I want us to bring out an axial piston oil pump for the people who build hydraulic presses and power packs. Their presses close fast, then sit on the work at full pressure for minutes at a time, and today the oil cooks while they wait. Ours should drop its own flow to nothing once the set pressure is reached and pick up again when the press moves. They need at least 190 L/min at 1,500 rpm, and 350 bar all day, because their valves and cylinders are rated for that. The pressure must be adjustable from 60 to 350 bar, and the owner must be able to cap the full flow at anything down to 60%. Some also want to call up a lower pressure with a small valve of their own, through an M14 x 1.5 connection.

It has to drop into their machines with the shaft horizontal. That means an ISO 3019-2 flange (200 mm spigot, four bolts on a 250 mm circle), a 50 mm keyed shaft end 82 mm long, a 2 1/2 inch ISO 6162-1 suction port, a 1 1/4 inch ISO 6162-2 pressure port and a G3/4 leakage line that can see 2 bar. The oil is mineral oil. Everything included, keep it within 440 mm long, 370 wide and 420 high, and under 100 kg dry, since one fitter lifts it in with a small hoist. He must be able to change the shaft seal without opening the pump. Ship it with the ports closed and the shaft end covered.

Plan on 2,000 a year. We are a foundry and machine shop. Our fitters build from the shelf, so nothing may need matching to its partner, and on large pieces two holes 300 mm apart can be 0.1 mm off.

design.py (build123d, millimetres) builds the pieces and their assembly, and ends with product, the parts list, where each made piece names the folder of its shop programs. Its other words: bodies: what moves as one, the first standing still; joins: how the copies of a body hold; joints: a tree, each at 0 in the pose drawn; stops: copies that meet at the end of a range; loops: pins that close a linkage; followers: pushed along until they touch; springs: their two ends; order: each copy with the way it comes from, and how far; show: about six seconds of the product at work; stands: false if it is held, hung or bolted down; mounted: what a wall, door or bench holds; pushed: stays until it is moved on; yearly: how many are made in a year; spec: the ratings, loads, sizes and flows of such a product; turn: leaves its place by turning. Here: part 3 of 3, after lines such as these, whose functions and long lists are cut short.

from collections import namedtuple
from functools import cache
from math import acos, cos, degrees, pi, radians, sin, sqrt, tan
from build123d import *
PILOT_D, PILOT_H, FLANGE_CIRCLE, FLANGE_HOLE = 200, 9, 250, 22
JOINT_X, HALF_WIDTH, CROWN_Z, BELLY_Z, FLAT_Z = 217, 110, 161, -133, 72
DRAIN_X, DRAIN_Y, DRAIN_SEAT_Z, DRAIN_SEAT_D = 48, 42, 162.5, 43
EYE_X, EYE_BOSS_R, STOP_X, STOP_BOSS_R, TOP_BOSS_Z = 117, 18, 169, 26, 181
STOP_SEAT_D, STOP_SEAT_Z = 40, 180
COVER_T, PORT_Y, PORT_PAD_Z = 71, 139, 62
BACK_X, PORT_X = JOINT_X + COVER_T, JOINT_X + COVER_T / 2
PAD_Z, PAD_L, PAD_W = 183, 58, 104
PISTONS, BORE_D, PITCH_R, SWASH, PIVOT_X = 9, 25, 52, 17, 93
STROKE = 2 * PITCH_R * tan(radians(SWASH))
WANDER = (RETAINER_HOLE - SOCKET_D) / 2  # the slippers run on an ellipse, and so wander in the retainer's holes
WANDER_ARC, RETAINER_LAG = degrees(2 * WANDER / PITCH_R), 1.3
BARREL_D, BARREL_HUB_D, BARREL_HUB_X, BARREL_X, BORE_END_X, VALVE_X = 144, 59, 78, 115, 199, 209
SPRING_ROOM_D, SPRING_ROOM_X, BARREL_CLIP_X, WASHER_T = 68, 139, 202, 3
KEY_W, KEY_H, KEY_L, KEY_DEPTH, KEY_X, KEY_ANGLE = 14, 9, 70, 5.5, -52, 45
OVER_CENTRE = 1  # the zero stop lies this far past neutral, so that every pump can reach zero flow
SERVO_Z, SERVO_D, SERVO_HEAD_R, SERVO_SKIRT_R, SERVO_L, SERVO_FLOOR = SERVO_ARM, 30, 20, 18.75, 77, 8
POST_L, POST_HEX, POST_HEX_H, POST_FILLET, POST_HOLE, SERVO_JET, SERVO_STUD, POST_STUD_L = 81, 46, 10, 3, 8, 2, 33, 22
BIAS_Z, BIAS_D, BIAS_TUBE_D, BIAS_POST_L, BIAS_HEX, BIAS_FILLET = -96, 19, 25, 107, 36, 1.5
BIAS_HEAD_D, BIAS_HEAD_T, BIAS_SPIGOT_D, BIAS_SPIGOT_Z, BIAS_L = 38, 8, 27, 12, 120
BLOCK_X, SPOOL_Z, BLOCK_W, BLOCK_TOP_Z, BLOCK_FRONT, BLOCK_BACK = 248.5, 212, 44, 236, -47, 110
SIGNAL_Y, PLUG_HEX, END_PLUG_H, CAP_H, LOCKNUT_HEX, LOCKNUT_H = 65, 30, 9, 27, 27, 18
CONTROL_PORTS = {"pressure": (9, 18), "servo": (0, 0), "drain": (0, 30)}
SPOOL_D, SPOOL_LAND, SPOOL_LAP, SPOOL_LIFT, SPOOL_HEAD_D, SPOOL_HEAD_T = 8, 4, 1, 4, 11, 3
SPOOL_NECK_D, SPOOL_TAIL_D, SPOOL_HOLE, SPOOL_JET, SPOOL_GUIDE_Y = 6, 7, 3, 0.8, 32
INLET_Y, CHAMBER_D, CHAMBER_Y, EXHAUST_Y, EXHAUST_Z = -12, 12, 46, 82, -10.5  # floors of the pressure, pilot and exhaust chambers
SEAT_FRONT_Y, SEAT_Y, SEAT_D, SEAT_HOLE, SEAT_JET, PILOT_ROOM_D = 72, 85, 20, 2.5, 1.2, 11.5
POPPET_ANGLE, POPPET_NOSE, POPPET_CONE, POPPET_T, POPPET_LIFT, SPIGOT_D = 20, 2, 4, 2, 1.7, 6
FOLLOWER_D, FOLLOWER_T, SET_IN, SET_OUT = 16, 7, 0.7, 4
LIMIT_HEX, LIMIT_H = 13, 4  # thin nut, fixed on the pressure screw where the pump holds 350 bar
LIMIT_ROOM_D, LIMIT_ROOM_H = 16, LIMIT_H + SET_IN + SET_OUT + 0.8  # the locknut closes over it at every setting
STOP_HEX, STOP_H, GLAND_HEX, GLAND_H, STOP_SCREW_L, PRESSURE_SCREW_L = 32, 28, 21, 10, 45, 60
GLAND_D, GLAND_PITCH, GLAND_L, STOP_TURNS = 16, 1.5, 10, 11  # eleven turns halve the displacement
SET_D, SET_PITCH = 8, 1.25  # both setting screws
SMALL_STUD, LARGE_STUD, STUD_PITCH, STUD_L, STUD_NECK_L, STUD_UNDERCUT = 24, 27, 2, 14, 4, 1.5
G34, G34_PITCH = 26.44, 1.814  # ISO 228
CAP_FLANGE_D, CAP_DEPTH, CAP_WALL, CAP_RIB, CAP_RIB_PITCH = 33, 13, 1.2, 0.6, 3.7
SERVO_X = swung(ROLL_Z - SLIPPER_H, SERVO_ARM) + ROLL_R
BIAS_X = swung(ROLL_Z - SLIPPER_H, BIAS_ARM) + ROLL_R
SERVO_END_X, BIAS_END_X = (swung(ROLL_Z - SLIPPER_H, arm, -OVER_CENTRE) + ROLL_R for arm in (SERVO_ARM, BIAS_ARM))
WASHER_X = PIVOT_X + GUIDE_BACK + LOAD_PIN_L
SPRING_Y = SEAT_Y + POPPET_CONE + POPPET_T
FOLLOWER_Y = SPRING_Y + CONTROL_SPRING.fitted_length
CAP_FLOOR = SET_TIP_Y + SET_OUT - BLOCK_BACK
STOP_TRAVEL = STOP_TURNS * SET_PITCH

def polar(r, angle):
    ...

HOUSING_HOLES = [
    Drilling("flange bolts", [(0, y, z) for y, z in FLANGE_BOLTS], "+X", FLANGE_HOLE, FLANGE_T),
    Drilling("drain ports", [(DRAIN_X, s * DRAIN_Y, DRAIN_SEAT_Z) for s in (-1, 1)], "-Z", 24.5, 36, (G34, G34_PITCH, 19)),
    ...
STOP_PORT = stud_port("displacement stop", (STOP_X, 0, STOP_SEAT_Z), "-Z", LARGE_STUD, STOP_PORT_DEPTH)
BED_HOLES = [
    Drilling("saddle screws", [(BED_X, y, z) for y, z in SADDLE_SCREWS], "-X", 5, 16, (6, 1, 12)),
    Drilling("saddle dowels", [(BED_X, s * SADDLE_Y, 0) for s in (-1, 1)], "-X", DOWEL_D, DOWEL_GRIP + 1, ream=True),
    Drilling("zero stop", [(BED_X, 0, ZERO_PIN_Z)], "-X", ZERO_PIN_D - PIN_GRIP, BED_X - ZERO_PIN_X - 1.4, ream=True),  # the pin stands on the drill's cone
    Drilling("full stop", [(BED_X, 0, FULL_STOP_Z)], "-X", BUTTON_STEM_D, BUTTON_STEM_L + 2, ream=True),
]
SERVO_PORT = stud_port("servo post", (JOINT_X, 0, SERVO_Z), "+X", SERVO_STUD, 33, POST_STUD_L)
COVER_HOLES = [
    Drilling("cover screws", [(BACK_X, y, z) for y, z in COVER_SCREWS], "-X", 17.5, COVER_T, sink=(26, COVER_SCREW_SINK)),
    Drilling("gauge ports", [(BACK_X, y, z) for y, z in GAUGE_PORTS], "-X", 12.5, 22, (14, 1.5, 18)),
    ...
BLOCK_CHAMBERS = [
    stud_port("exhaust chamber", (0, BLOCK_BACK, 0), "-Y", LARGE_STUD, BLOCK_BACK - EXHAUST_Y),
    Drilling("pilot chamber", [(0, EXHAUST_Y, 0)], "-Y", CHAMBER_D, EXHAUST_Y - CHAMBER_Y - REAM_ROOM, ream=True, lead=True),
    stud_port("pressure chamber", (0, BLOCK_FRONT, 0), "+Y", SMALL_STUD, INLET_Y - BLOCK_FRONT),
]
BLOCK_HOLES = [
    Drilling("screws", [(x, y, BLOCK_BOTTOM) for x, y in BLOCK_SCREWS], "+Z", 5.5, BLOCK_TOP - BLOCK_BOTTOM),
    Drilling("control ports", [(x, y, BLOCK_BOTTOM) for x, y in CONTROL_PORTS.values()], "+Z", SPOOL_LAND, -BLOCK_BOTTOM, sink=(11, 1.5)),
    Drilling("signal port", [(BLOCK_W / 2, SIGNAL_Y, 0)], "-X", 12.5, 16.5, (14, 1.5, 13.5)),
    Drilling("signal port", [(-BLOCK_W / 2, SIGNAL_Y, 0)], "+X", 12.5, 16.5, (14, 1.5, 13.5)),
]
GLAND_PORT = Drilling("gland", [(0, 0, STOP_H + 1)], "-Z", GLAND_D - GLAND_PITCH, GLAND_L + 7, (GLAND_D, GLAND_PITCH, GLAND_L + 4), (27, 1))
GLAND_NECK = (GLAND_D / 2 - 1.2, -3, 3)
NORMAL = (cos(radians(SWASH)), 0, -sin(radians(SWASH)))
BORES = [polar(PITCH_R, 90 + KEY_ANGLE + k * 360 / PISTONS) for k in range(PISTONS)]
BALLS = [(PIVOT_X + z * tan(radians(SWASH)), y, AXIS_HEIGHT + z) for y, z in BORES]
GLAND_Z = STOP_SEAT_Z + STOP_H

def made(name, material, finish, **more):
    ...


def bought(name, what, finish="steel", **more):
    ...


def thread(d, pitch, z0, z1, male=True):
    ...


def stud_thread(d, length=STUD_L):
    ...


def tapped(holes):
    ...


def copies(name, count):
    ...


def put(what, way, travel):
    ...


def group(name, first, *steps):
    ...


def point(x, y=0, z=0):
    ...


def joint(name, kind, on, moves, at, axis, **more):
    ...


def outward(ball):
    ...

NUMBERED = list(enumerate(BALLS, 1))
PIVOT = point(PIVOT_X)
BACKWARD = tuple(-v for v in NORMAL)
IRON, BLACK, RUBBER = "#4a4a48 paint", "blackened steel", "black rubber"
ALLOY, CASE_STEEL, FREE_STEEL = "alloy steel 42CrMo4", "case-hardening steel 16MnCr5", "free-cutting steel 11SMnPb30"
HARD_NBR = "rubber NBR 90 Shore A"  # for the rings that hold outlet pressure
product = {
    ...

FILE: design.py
    "pieces": {
        **made("Housing", "ductile iron", IRON, threads=tapped([*HOUSING_HOLES, STOP_PORT, *BED_HOLES])),
        **made("Port cover", "ductile iron", IRON, threads=tapped([*COVER_HOLES, SERVO_PORT])),
        **made("Shaft", ALLOY, "steel"),
        **made("Barrel", "ductile iron GJS-600", "steel"),
        **made("Piston", CASE_STEEL, "steel"),
        **made("Slipper", "phosphor bronze", "bronze", set=True),
        **made("Retainer", ALLOY, "steel"),
        **made("Ball guide", "bronze CuAl10", "bronze"),
        **made("Valve plate", "bearing steel 100Cr6", "steel"),
        **made("Cradle", ALLOY, "steel"),
        **made("Saddle", "steel C45", "steel"),
        **made("Saddle dowel", ALLOY, "steel"),
        **made("Shell", "phosphor bronze", "bronze"),
        **made("Button", CASE_STEEL, "steel"),
        **made("Servo piston", CASE_STEEL, "steel"),
        **made("Servo post", ALLOY, "steel", threads=[stud_thread(SERVO_STUD, POST_STUD_L)]),  # tightened to 600 Nm
        **made("Bias piston", CASE_STEEL, "steel"),
        **made("Bias post", ALLOY, "steel", threads=[stud_thread(LARGE_STUD, POST_STUD_L)]),  # tightened to 200 Nm
        **made("Barrel spring", "spring steel", "steel"),
        **made("Bias spring", "spring steel", "steel"),
        **made("Spool spring", "spring steel", "steel"),
        **made("Control spring", "spring steel", "steel"),
        **made("Compensator body", "steel C45", "steel", threads=tapped(BLOCK_CHAMBERS + BLOCK_HOLES)),
        **made("Spool", "bearing steel 100Cr6", "steel"),
        **made("Pilot seat", ALLOY, "steel"),
        **made("Pilot poppet", "bearing steel 100Cr6", "steel"),
        **made("Spring follower", FREE_STEEL, "steel"),
        **made("End plug", FREE_STEEL, "steel", threads=[stud_thread(SMALL_STUD)]),
        **made("Spring cap", FREE_STEEL, BLACK, threads=[stud_thread(LARGE_STUD), thread(SET_D, SET_PITCH, CAP_FLOOR, CAP_H, False)]),
        **made("Pressure locknut", FREE_STEEL, BLACK, threads=[thread(SET_D, SET_PITCH, LIMIT_ROOM_H, LOCKNUT_H, False)]),
        **made("Stop body", FREE_STEEL, BLACK, threads=[stud_thread(LARGE_STUD), *tapped([GLAND_PORT])]),
        **made("Stop gland", FREE_STEEL, BLACK, threads=[thread(GLAND_D, GLAND_PITCH, GLAND_NECK[1], -GLAND_L), thread(SET_D, SET_PITCH, -GLAND_L, GLAND_H, False)]),
        **made("Stop wedge", CASE_STEEL, "steel"),
        **made("Suction plate", "steel DC01", "zinc steel"),
        **made("Pressure plate", "steel DC01", "zinc steel"),
        **made("Suction gasket", "rubber NBR", RUBBER),
        **made("Pressure gasket", "rubber NBR", RUBBER),
        **made("Drain cap", "LDPE", "#d8281e plastic", threads=[thread(G34, G34_PITCH, 0, -CAP_DEPTH)]),
        **made("Shaft sleeve", "LDPE", "#55585a plastic", flexible=True),
        **bought("Front bearing inner ring", "cylindrical roller bearing NJ 2211 E C3, 55x100x25"),
        **bought("Front bearing outer ring", "cylindrical roller bearing NJ 2211 E C3, 55x100x25"),
        **bought("Rear bearing inner ring", "cylindrical roller bearing NJ 2305 E C3, 25x62x24"),
        **bought("Rear bearing outer ring", "cylindrical roller bearing NJ 2305 E C3, 25x62x24"),
        **bought("Barrel washer", "support washer DIN 988 55x68x3"),
        **bought("Seal circlip", "circlip DIN 472 72x2.5", BLACK, material="spring steel", flexible=True),
        **bought("Barrel circlip", "retaining clip DIN 472 68x2.5", BLACK, material="spring steel", flexible=True),
        **bought("Shaft seal", "radial shaft seal 55x72x7 FKM, pressure type BABSL with short lip, 5 bar at 1500 rpm", RUBBER, material="rubber FKM"),
        **bought("Cover seal", "O-ring 248x3 NBR", RUBBER, material="rubber NBR"),
        **bought("Small stud O-ring", "ORING 21x2", RUBBER, material=HARD_NBR),
        **bought("Large stud O-ring", "ORING 24x2", RUBBER, material=HARD_NBR),
        **bought("Servo post O-ring", "ORING 30x2", RUBBER, material=HARD_NBR),
        **bought("Seat O-ring", "ORING 8.5x2", RUBBER, material=HARD_NBR),
        **bought("Pad O-ring", "ORING 7x2", RUBBER, material=HARD_NBR),
        **bought("Follower O-ring", "ORING 12.5x2", RUBBER, material="rubber NBR"),
        **bought("Stop O-ring", "ORING 16.5x2", RUBBER, material="rubber NBR"),
        **bought("Key", "parallel key DIN 6885 A 14x9x70"),
        **bought("Cover screw", "ISO4762 M16x80", BLACK),
        **bought("Saddle screw", "ISO4762 M6x20", BLACK),
        **bought("Compensator screw", "ISO4762 M5x65", BLACK),
        **bought("Port bolt", "ISO4017 M12x20", "#6e6c6a paint"),
        **bought("Pressure screw", "ISO4026 M8x60", BLACK),
        **bought("Pressure limit nut", "thin nut ISO 4035 M8", material="steel", threads=[thread(SET_D, SET_PITCH, 0, LIMIT_H, False)]),
        **bought("Stop screw", "ISO4026 M8x45"),
        **bought("Stop locknut", "collar nut M8", "brass", material="steel", threads=[thread(SET_D, SET_PITCH, -2, 9, False)]),
        **bought("Cover dowel", "ISO2338 8x24"),
        **bought("Valve pin", "ISO2338 6x14"),
        **bought("Load pin", "ISO2338 5x40"),
        **bought("Zero stop pin", "ISO2338 16x30"),
        **bought("Lifting eye", "forged lifting eye bolt M12", "#5a5e60 paint", threads=[thread(12, 1.75, 0, -20.5)]),
        **bought("Drain plug", "socket screw plug G3/4 with captive NBR seal", "zinc steel", threads=[thread(G34, G34_PITCH, 0, -16)]),
        **bought("Signal plug", "socket screw plug M14x1.5 with captive NBR seal", "zinc steel", threads=[thread(14, 1.5, 0, -11)]),
        **bought("Gauge plug", "tall socket screw plug M14x1.5 with captive NBR seal", BLACK, threads=[thread(14, 1.5, 0, -12)]),
        **bought("Gallery plug", "hexagon screw plug M10x1 with captive NBR seal", threads=[thread(10, 1, -3, -11)]),
        **bought("Signal adapter", "straight port fitting M14x1.5 with captive NBR seal", BLACK, threads=[thread(14, 1.5, 0, -11), thread(14, 1.5, 24, 10, False)]),
    },
    "bodies": {
        "frame": ["Housing-1"],
        # Barrel, ball guide and load pins turn with the shaft but float along it under the barrel spring
        "rotor": ["Shaft-1", "Key-1", "Shaft sleeve-1", "Front bearing inner ring-1", "Rear bearing inner ring-1", "Barrel-1", "Ball guide-1",
                  "Barrel spring-1", "Barrel circlip-1", *copies("Barrel washer", 2), *copies("Load pin", 3)],
        "cradle": ["Cradle-1", "Button-1", "Button-2"],
        "retainer": ["Retainer-1"],
        **{f"piston {k}": [f"Piston-{k}"] for k, _ in NUMBERED},
        **{f"slipper {k}": [f"Slipper-{k}"] for k, _ in NUMBERED},
        "servo piston": ["Servo piston-1"],
        "bias piston": ["Bias piston-1", "Bias spring-1"],
        "spool": ["Spool-1"],
        "poppet": ["Pilot poppet-1"],
        "pressure screw": ["Pressure screw-1", "Pressure limit nut-1"],
        "spring follower": ["Spring follower-1", "Follower O-ring-1"],
        "stop screw": ["Stop screw-1"],
        "stop wedge": ["Stop wedge-1", "Stop O-ring-1"],
        "pressure locknut": ["Pressure locknut-1"],
        "stop locknut": ["Stop locknut-1"],
    },
    "joins": [[a, b, "press"] for a, b in [
        ("Front bearing outer ring-1", "Housing-1"), ("Rear bearing outer ring-1", "Port cover-1"), ("Front bearing inner ring-1", "Shaft-1"), ("Rear bearing inner ring-1", "Shaft-1"),
        ("Shaft seal-1", "Housing-1"), ("Key-1", "Shaft-1"), ("Shaft sleeve-1", "Shaft-1"), ("Button-1", "Cradle-1"), ("Button-2", "Cradle-1"),
        ("Valve pin-1", "Port cover-1"), *zip(copies("Saddle dowel", 2), copies("Saddle", 2)),
        *[(pin, "Housing-1") for pin in ["Button-3", "Zero stop pin-1", *copies("Cover dowel", 2)]]]
    ] + [["Pressure limit nut-1", "Pressure screw-1", "glue"], *[[screw, "Housing-1", "glue"] for screw in copies("Saddle screw", 4)]],  # thread locker

    "joints": [
        joint("drive", "hinge", "frame", "rotor", PIVOT, "+X", after={"destroke": 0}),  # it turns at any angle of the cradle
        joint("destroke", "hinge", "frame", "cradle", PIVOT, "-Y", range=[0, SWASH + OVER_CENTRE]),  # swung by the servo and bias pistons
        *[joint(f"stroke {k}", "slide", "rotor", f"piston {k}", ball, "+X", range=[PIVOT_X - ball[0] + s * STROKE / 2 for s in (-1, 1)]) for k, ball in NUMBERED],
        # The ball guide centres the retainer; all nine slippers float in its holes and take turns to carry it round
        joint("orbit", "hinge", "cradle", "retainer", PIVOT, NORMAL),
        joint("wander 1", "slide", "retainer", "slipper 1", BALLS[0], outward(BALLS[0]), range=[-WANDER, WANDER]),
        *[joint(f"wander {k}", "turn-slide", "retainer", f"slipper {k}", PIVOT, outward(ball), about=list(NORMAL), range={"slide": [-WANDER, WANDER], "turn": [-WANDER_ARC, WANDER_ARC]})
          for k, ball in NUMBERED[1:]],
        joint("servo", "slide", "frame", "servo piston", point(SERVO_X + SERVO_L / 2, 0, SERVO_Z), "-X", range=[0, SERVO_X - SERVO_END_X], holds_by="load"),
        joint("bias", "slide", "frame", "bias piston", point(BIAS_X + BIAS_L - 30, 0, BIAS_Z), "+X", range=[0, BIAS_END_X - BIAS_X]),
        joint("spool", "slide", "frame", "spool", point(BLOCK_X, SPOOL_GUIDE_Y, SPOOL_Z), "+Y", range=[0, SPOOL_LIFT], holds_by="load"),
        joint("pilot", "slide", "frame", "poppet", point(BLOCK_X, SPRING_Y, SPOOL_Z), "+Y", range=[0, POPPET_LIFT], holds_by="load"),
        # Setting screws and locknuts can be run off outward; follower and wedge stay captive and sealed
        joint("set pressure", "screw", "frame", "pressure screw", point(BLOCK_X, BLOCK_BACK + CAP_H, SPOOL_Z), "+Y", pitch=SET_PITCH, range=[0, 360 * SET_OUT / SET_PITCH],
              after={"unlock pressure": 540}, holds_by=["Pressure locknut-1", "Spring cap-1"]),
        joint("unlock pressure", "screw", "pressure screw", "pressure locknut", point(BLOCK_X, BLOCK_BACK + CAP_H + LIMIT_ROOM_H, SPOOL_Z), "+Y", pitch=SET_PITCH, range=[0, 720]),
        joint("preload", "slide", "frame", "spring follower", point(BLOCK_X, BLOCK_BACK, SPOOL_Z), "+Y", range=[0, SET_OUT]),
        # The wedge itself pushes the servo piston and cradle toward half stroke as it goes in
        joint("set stroke", "screw", "frame", "stop screw", point(STOP_X, 0, GLAND_Z), "-Z", pitch=SET_PITCH, range=[0, 360 * STOP_TURNS],
              after={"unlock stroke": 360 * STOP_TURNS, "destroke": SWASH / 2}, holds_by=["Stop locknut-1", "Stop gland-1"]),
        joint("wedge", "slide", "frame", "stop wedge", point(STOP_X, 0, STOP_SEAT_Z), "-Z", range=[0, STOP_TRAVEL]),
        joint("unlock stroke", "screw", "stop screw", "stop locknut", point(STOP_X, 0, GLAND_Z + GLAND_H), "+Z", pitch=SET_PITCH, range=[0, 360 * STOP_TURNS]),
    ],
    "loops": [{"type": "ball", "between": [f"piston {k}", f"slipper {k}"], "at": list(ball), "axis": list(NORMAL)} for k, ball in NUMBERED],
    "followers": [
        {"joint": "servo", "between": ["Servo piston-1", "Button-1"], "toward": 1},  # pushed by oil, not by a spring
        {"joint": "bias", "between": ["Bias piston-1", "Button-2"], "toward": -1},
        {"joint": "preload", "between": ["Spring follower-1", "Pressure screw-1"], "toward": 1},
        {"joint": "wedge", "between": ["Stop wedge-1", "Stop screw-1"], "pushed": True},  # its O-ring holds it up; the servo's cone lifts it again
    ],
    "stops": [
        {"joint": "destroke", "at": 0, "between": ["Cradle-1", "Button-3"]},
        {"joint": "destroke", "at": SWASH + OVER_CENTRE, "between": ["Cradle-1", "Zero stop pin-1"]},
        {"joint": "spool", "at": 0, "between": ["Spool-1", "Compensator body-1"]},
        {"joint": "spool", "at": SPOOL_LIFT, "between": ["Spool-1", "Pilot seat-1"]},
        {"joint": "pilot", "at": 0, "between": ["Pilot poppet-1", "Pilot seat-1"]},
        {"joint": "pilot", "at": POPPET_LIFT, "between": ["Pilot poppet-1", "Spring follower-1"]},
        {"joint": "set pressure", "at": 0, "between": ["Pressure limit nut-1", "Spring cap-1"]},
        {"joint": "preload", "at": SET_OUT, "between": ["Spring follower-1", "Spring cap-1"]},
        {"joint": "wedge", "at": 0, "between": ["Stop wedge-1", "Stop body-1"]},
        {"joint": "wedge", "at": STOP_TRAVEL, "between": ["Stop wedge-1", "Housing-1"]},
    ],
    "springs": [
        {"copy": "Barrel spring-1", "from": ["rotor", point(WASHER_X + WASHER_T)], "to": ["rotor", point(BARREL_CLIP_X - WASHER_T)]},
        {"copy": "Bias spring-1", "from": ["bias piston", point(BIAS_X + BIAS_HEAD_T, 0, BIAS_Z)], "to": ["frame", point(JOINT_X - POST_HEX_H, 0, BIAS_Z)]},
        {"copy": "Spool spring-1", "from": ["spool", point(BLOCK_X, CHAMBER_Y + SPOOL_HEAD_T, SPOOL_Z)], "to": ["frame", point(BLOCK_X, SEAT_FRONT_Y, SPOOL_Z)]},
        {"copy": "Control spring-1", "from": ["poppet", point(BLOCK_X, SPRING_Y, SPOOL_Z)], "to": ["spring follower", point(BLOCK_X, FOLLOWER_Y, SPOOL_Z)]},
    ],
    "order": [
        {"put": ["Housing-1"]},
        put([*copies("Cover dowel", 2), "Zero stop pin-1", "Button-3"], "+X", 220),
        *[step for k in (1, 2) for step in (group(f"saddle {k}", f"Saddle-{k}", put(f"Saddle dowel-{k}", "-X", 25)), put(f"@saddle {k}", "+X", 220))],
        put(copies("Saddle screw", 4), "+X", 220), put(copies("Shell", 2), "+X", 220), put("Front bearing outer ring-1", "+X", 220),
        group("shaft", "Shaft-1", put("Front bearing inner ring-1", "-X", 130), put("Rear bearing inner ring-1", "+X", 30)),
        put("@shaft", "+X", 330),
        group("cradle", "Cradle-1", put(["Button-1", "Button-2"], NORMAL, 20)),
        put("@cradle", "+X", 220),
        # Each slipper is swaged on its piston before the pair goes through the retainer
        group("pistons", "Retainer-1", put(copies("Slipper", PISTONS), BACKWARD, 30), put(copies("Piston", PISTONS), NORMAL, 40)),
        group("barrel", "Barrel-1", put("Barrel washer-1", "+X", 80), put("Barrel spring-1", "+X", 80), put("Barrel washer-2", "+X", 20), put("Barrel circlip-1", "+X", 20),
              put(copies("Load pin", 3), "-X", 50), put("Ball guide-1", "-X", 20), put("@pistons", "-X", 110)),
        put("@barrel", "+X", 190),
        put("Cover seal-1", "+X", 30),
        # Each O-ring goes on its stud's neck, over a thimble, before the stud is screwed in
        group("servo post", "Servo post-1", put("Servo post O-ring-1", "+X", 30)), group("bias post", "Bias post-1", put("Large stud O-ring-3", "+X", 30)),
        group("cover", "Port cover-1", put(["Valve pin-1", "Rear bearing outer ring-1"], "-X", 30), put("@servo post", "-X", 35), put("@bias post", "-X", 35), put("Valve plate-1", "-X", 20),
              put("Servo piston-1", "-X", 80), put("Bias spring-1", "-X", 110), put("Bias piston-1", "-X", 120)),
        put("@cover", "+X", 190), put(copies("Cover screw", 4), "+X", 100),
        put("Shaft seal-1", "-X", 100), put("Seal circlip-1", "-X", 100),
        group("follower", "Spring follower-1", put("Follower O-ring-1", "+Y", 15)),
        group("seat", "Pilot seat-1", put("Seat O-ring-1", "-Y", 10)),
        group("cap", "Spring cap-1", put("Large stud O-ring-1", "-Y", 20), put("@follower", "-Y", 30)), group("plug", "End plug-1", put("Small stud O-ring-1", "+Y", 20)),
        group("compensator", "Compensator body-1", put("Spool-1", "+Y", 120), put("Spool spring-1", "+Y", 70), put("@seat", "+Y", 45), put("Pilot poppet-1", "+Y", 35), put("Control spring-1", "+Y", 30),
              put("@cap", "+Y", 30), put("Pressure screw-1", "+Y", 30),
              put("@plug", "-Y", 20), put("Signal adapter-1", "+X", 15), put("Signal plug-1", "+X", 15), put("Signal plug-2", "-X", 15),
              put(copies("Pad O-ring", 3), "-Z", 10)),
        put("@compensator", "+Z", 30), put(copies("Compensator screw", 4), "+Z", 70),
        group("wedge", "Stop wedge-1", put("Stop O-ring-1", "+Z", 15)),
        group("stop", "Stop body-1", put("Large stud O-ring-2", "-Z", 20), put("Stop gland-1", "+Z", 15), put("@wedge", "-Z", 35), put("Stop screw-1", "+Z", 30), put("Stop locknut-1", "+Z", 25)),
        put("@stop", "+Z", 50),
        put("Pressure limit nut-1", "+Y", 50), put("Pressure locknut-1", "+Y", 50),  # on the test bench, with the bench's own key and port fittings in place and the pump set to 350 bar
        put(["Lifting eye-1", "Drain plug-1", "Drain cap-1"], "+Z", 30), put([*copies("Gauge plug", 2), "Gallery plug-1"], "+X", 20),
        put("Key-1", (0, *polar(1, 90 + KEY_ANGLE)), 15), put("Shaft sleeve-1", "-X", 90),
        put("Suction gasket-1", "-Y", 10), put("Suction plate-1", "-Y", 10), put(["Port bolt-1", "Port bolt-2"], "-Y", 25),
        put("Pressure gasket-1", "+Y", 10), put("Pressure plate-1", "+Y", 10), put(["Port bolt-3", "Port bolt-4"], "+Y", 25),
    ],
    "show": [
        {"move": {"drive": 720, "destroke": 0}, "seconds": 3, "steady": True},
        {"move": {"drive": 1080, "pilot": 0.5, "spool": SPOOL_LIFT, "destroke": SWASH}, "seconds": 1.5, "steady": True},
        {"move": {"drive": 1440, "pilot": 0, "spool": 0, "destroke": 0}, "seconds": 1.5, "steady": True},
    ],
    "stands": False,
    "mounted": ["Housing-1"],
    "spec": {
        "size": [394, 331, 380],
        "grams": 89000,
        "watts": 123000,  # at 1,500 rpm and 350 bar, without losses
        "mates": [["Housing-1", f"PCD {FLANGE_CIRCLE}"], ["Shaft-1", "keyed shaft 50", point(KEY_X), [-1, 0, 0]], ["Housing-1", "G3/4 port", point(DRAIN_X, DRAIN_Y, DRAIN_SEAT_Z), [0, 0, 1]],
                  ["Port cover-1", "flange port 2 1/2", point(PORT_X, -PORT_Y), [0, -1, 0]], ["Port cover-1", "ISO 6162-2 DN32 port", point(PORT_X, PORT_Y), [0, 1, 0]]],
        "work": [{"drive": "drive", "by": "motor", "out": "stroke 1", "travel": round(STROKE, 1), "newtons": 17200, "rated": 780000}],
        "loads": [{"joint": "drive", "newton_metres": 780}, {"in": "Compensator body-1", "bar": 350}, {"in": "Servo piston-1", "bar": 350},
                  {"in": "Bias post-1", "bar": 350}, {"in": "Barrel-1", "bar": 350}, {"in": "Port cover-1", "bar": 350}, {"in": "Housing-1", "bar": 2}],
        "flows": [
            {"of": "mineral oil", "bar": 1, "in": point(PORT_X, 5 - PORT_Y), "out": point(BORE_END_X - 3, *BORES[1]), "bore": 8},
            {"of": "mineral oil", "bar": 350, "in": point(BORE_END_X - 3, *BORES[6]), "out": point(PORT_X, PORT_Y - 5), "bore": 8},
            {"of": "mineral oil", "bar": 350, "in": point(PORT_X, PORT_Y - 5), "out": point(BIAS_X + BIAS_L + 5, 0, BIAS_Z), "bore": 4},
            {"of": "mineral oil", "bar": 350, "in": point(BLOCK_X, -20, SPOOL_Z), "out": point(JOINT_X - 30, 0, SERVO_Z), "open": {"spool": SPOOL_LIFT}, "shut": {"spool": 0}, "bore": 1},
            {"of": "mineral oil", "bar": 350, "in": point(BLOCK_X + 9, SIGNAL_Y, SPOOL_Z), "out": point(BLOCK_X, CONTROL_PORTS["drain"][1], PAD_Z + 5), "open": {"pilot": POPPET_LIFT}, "shut": {"pilot": 0}, "bore": 0.5},
        ],
    },
}
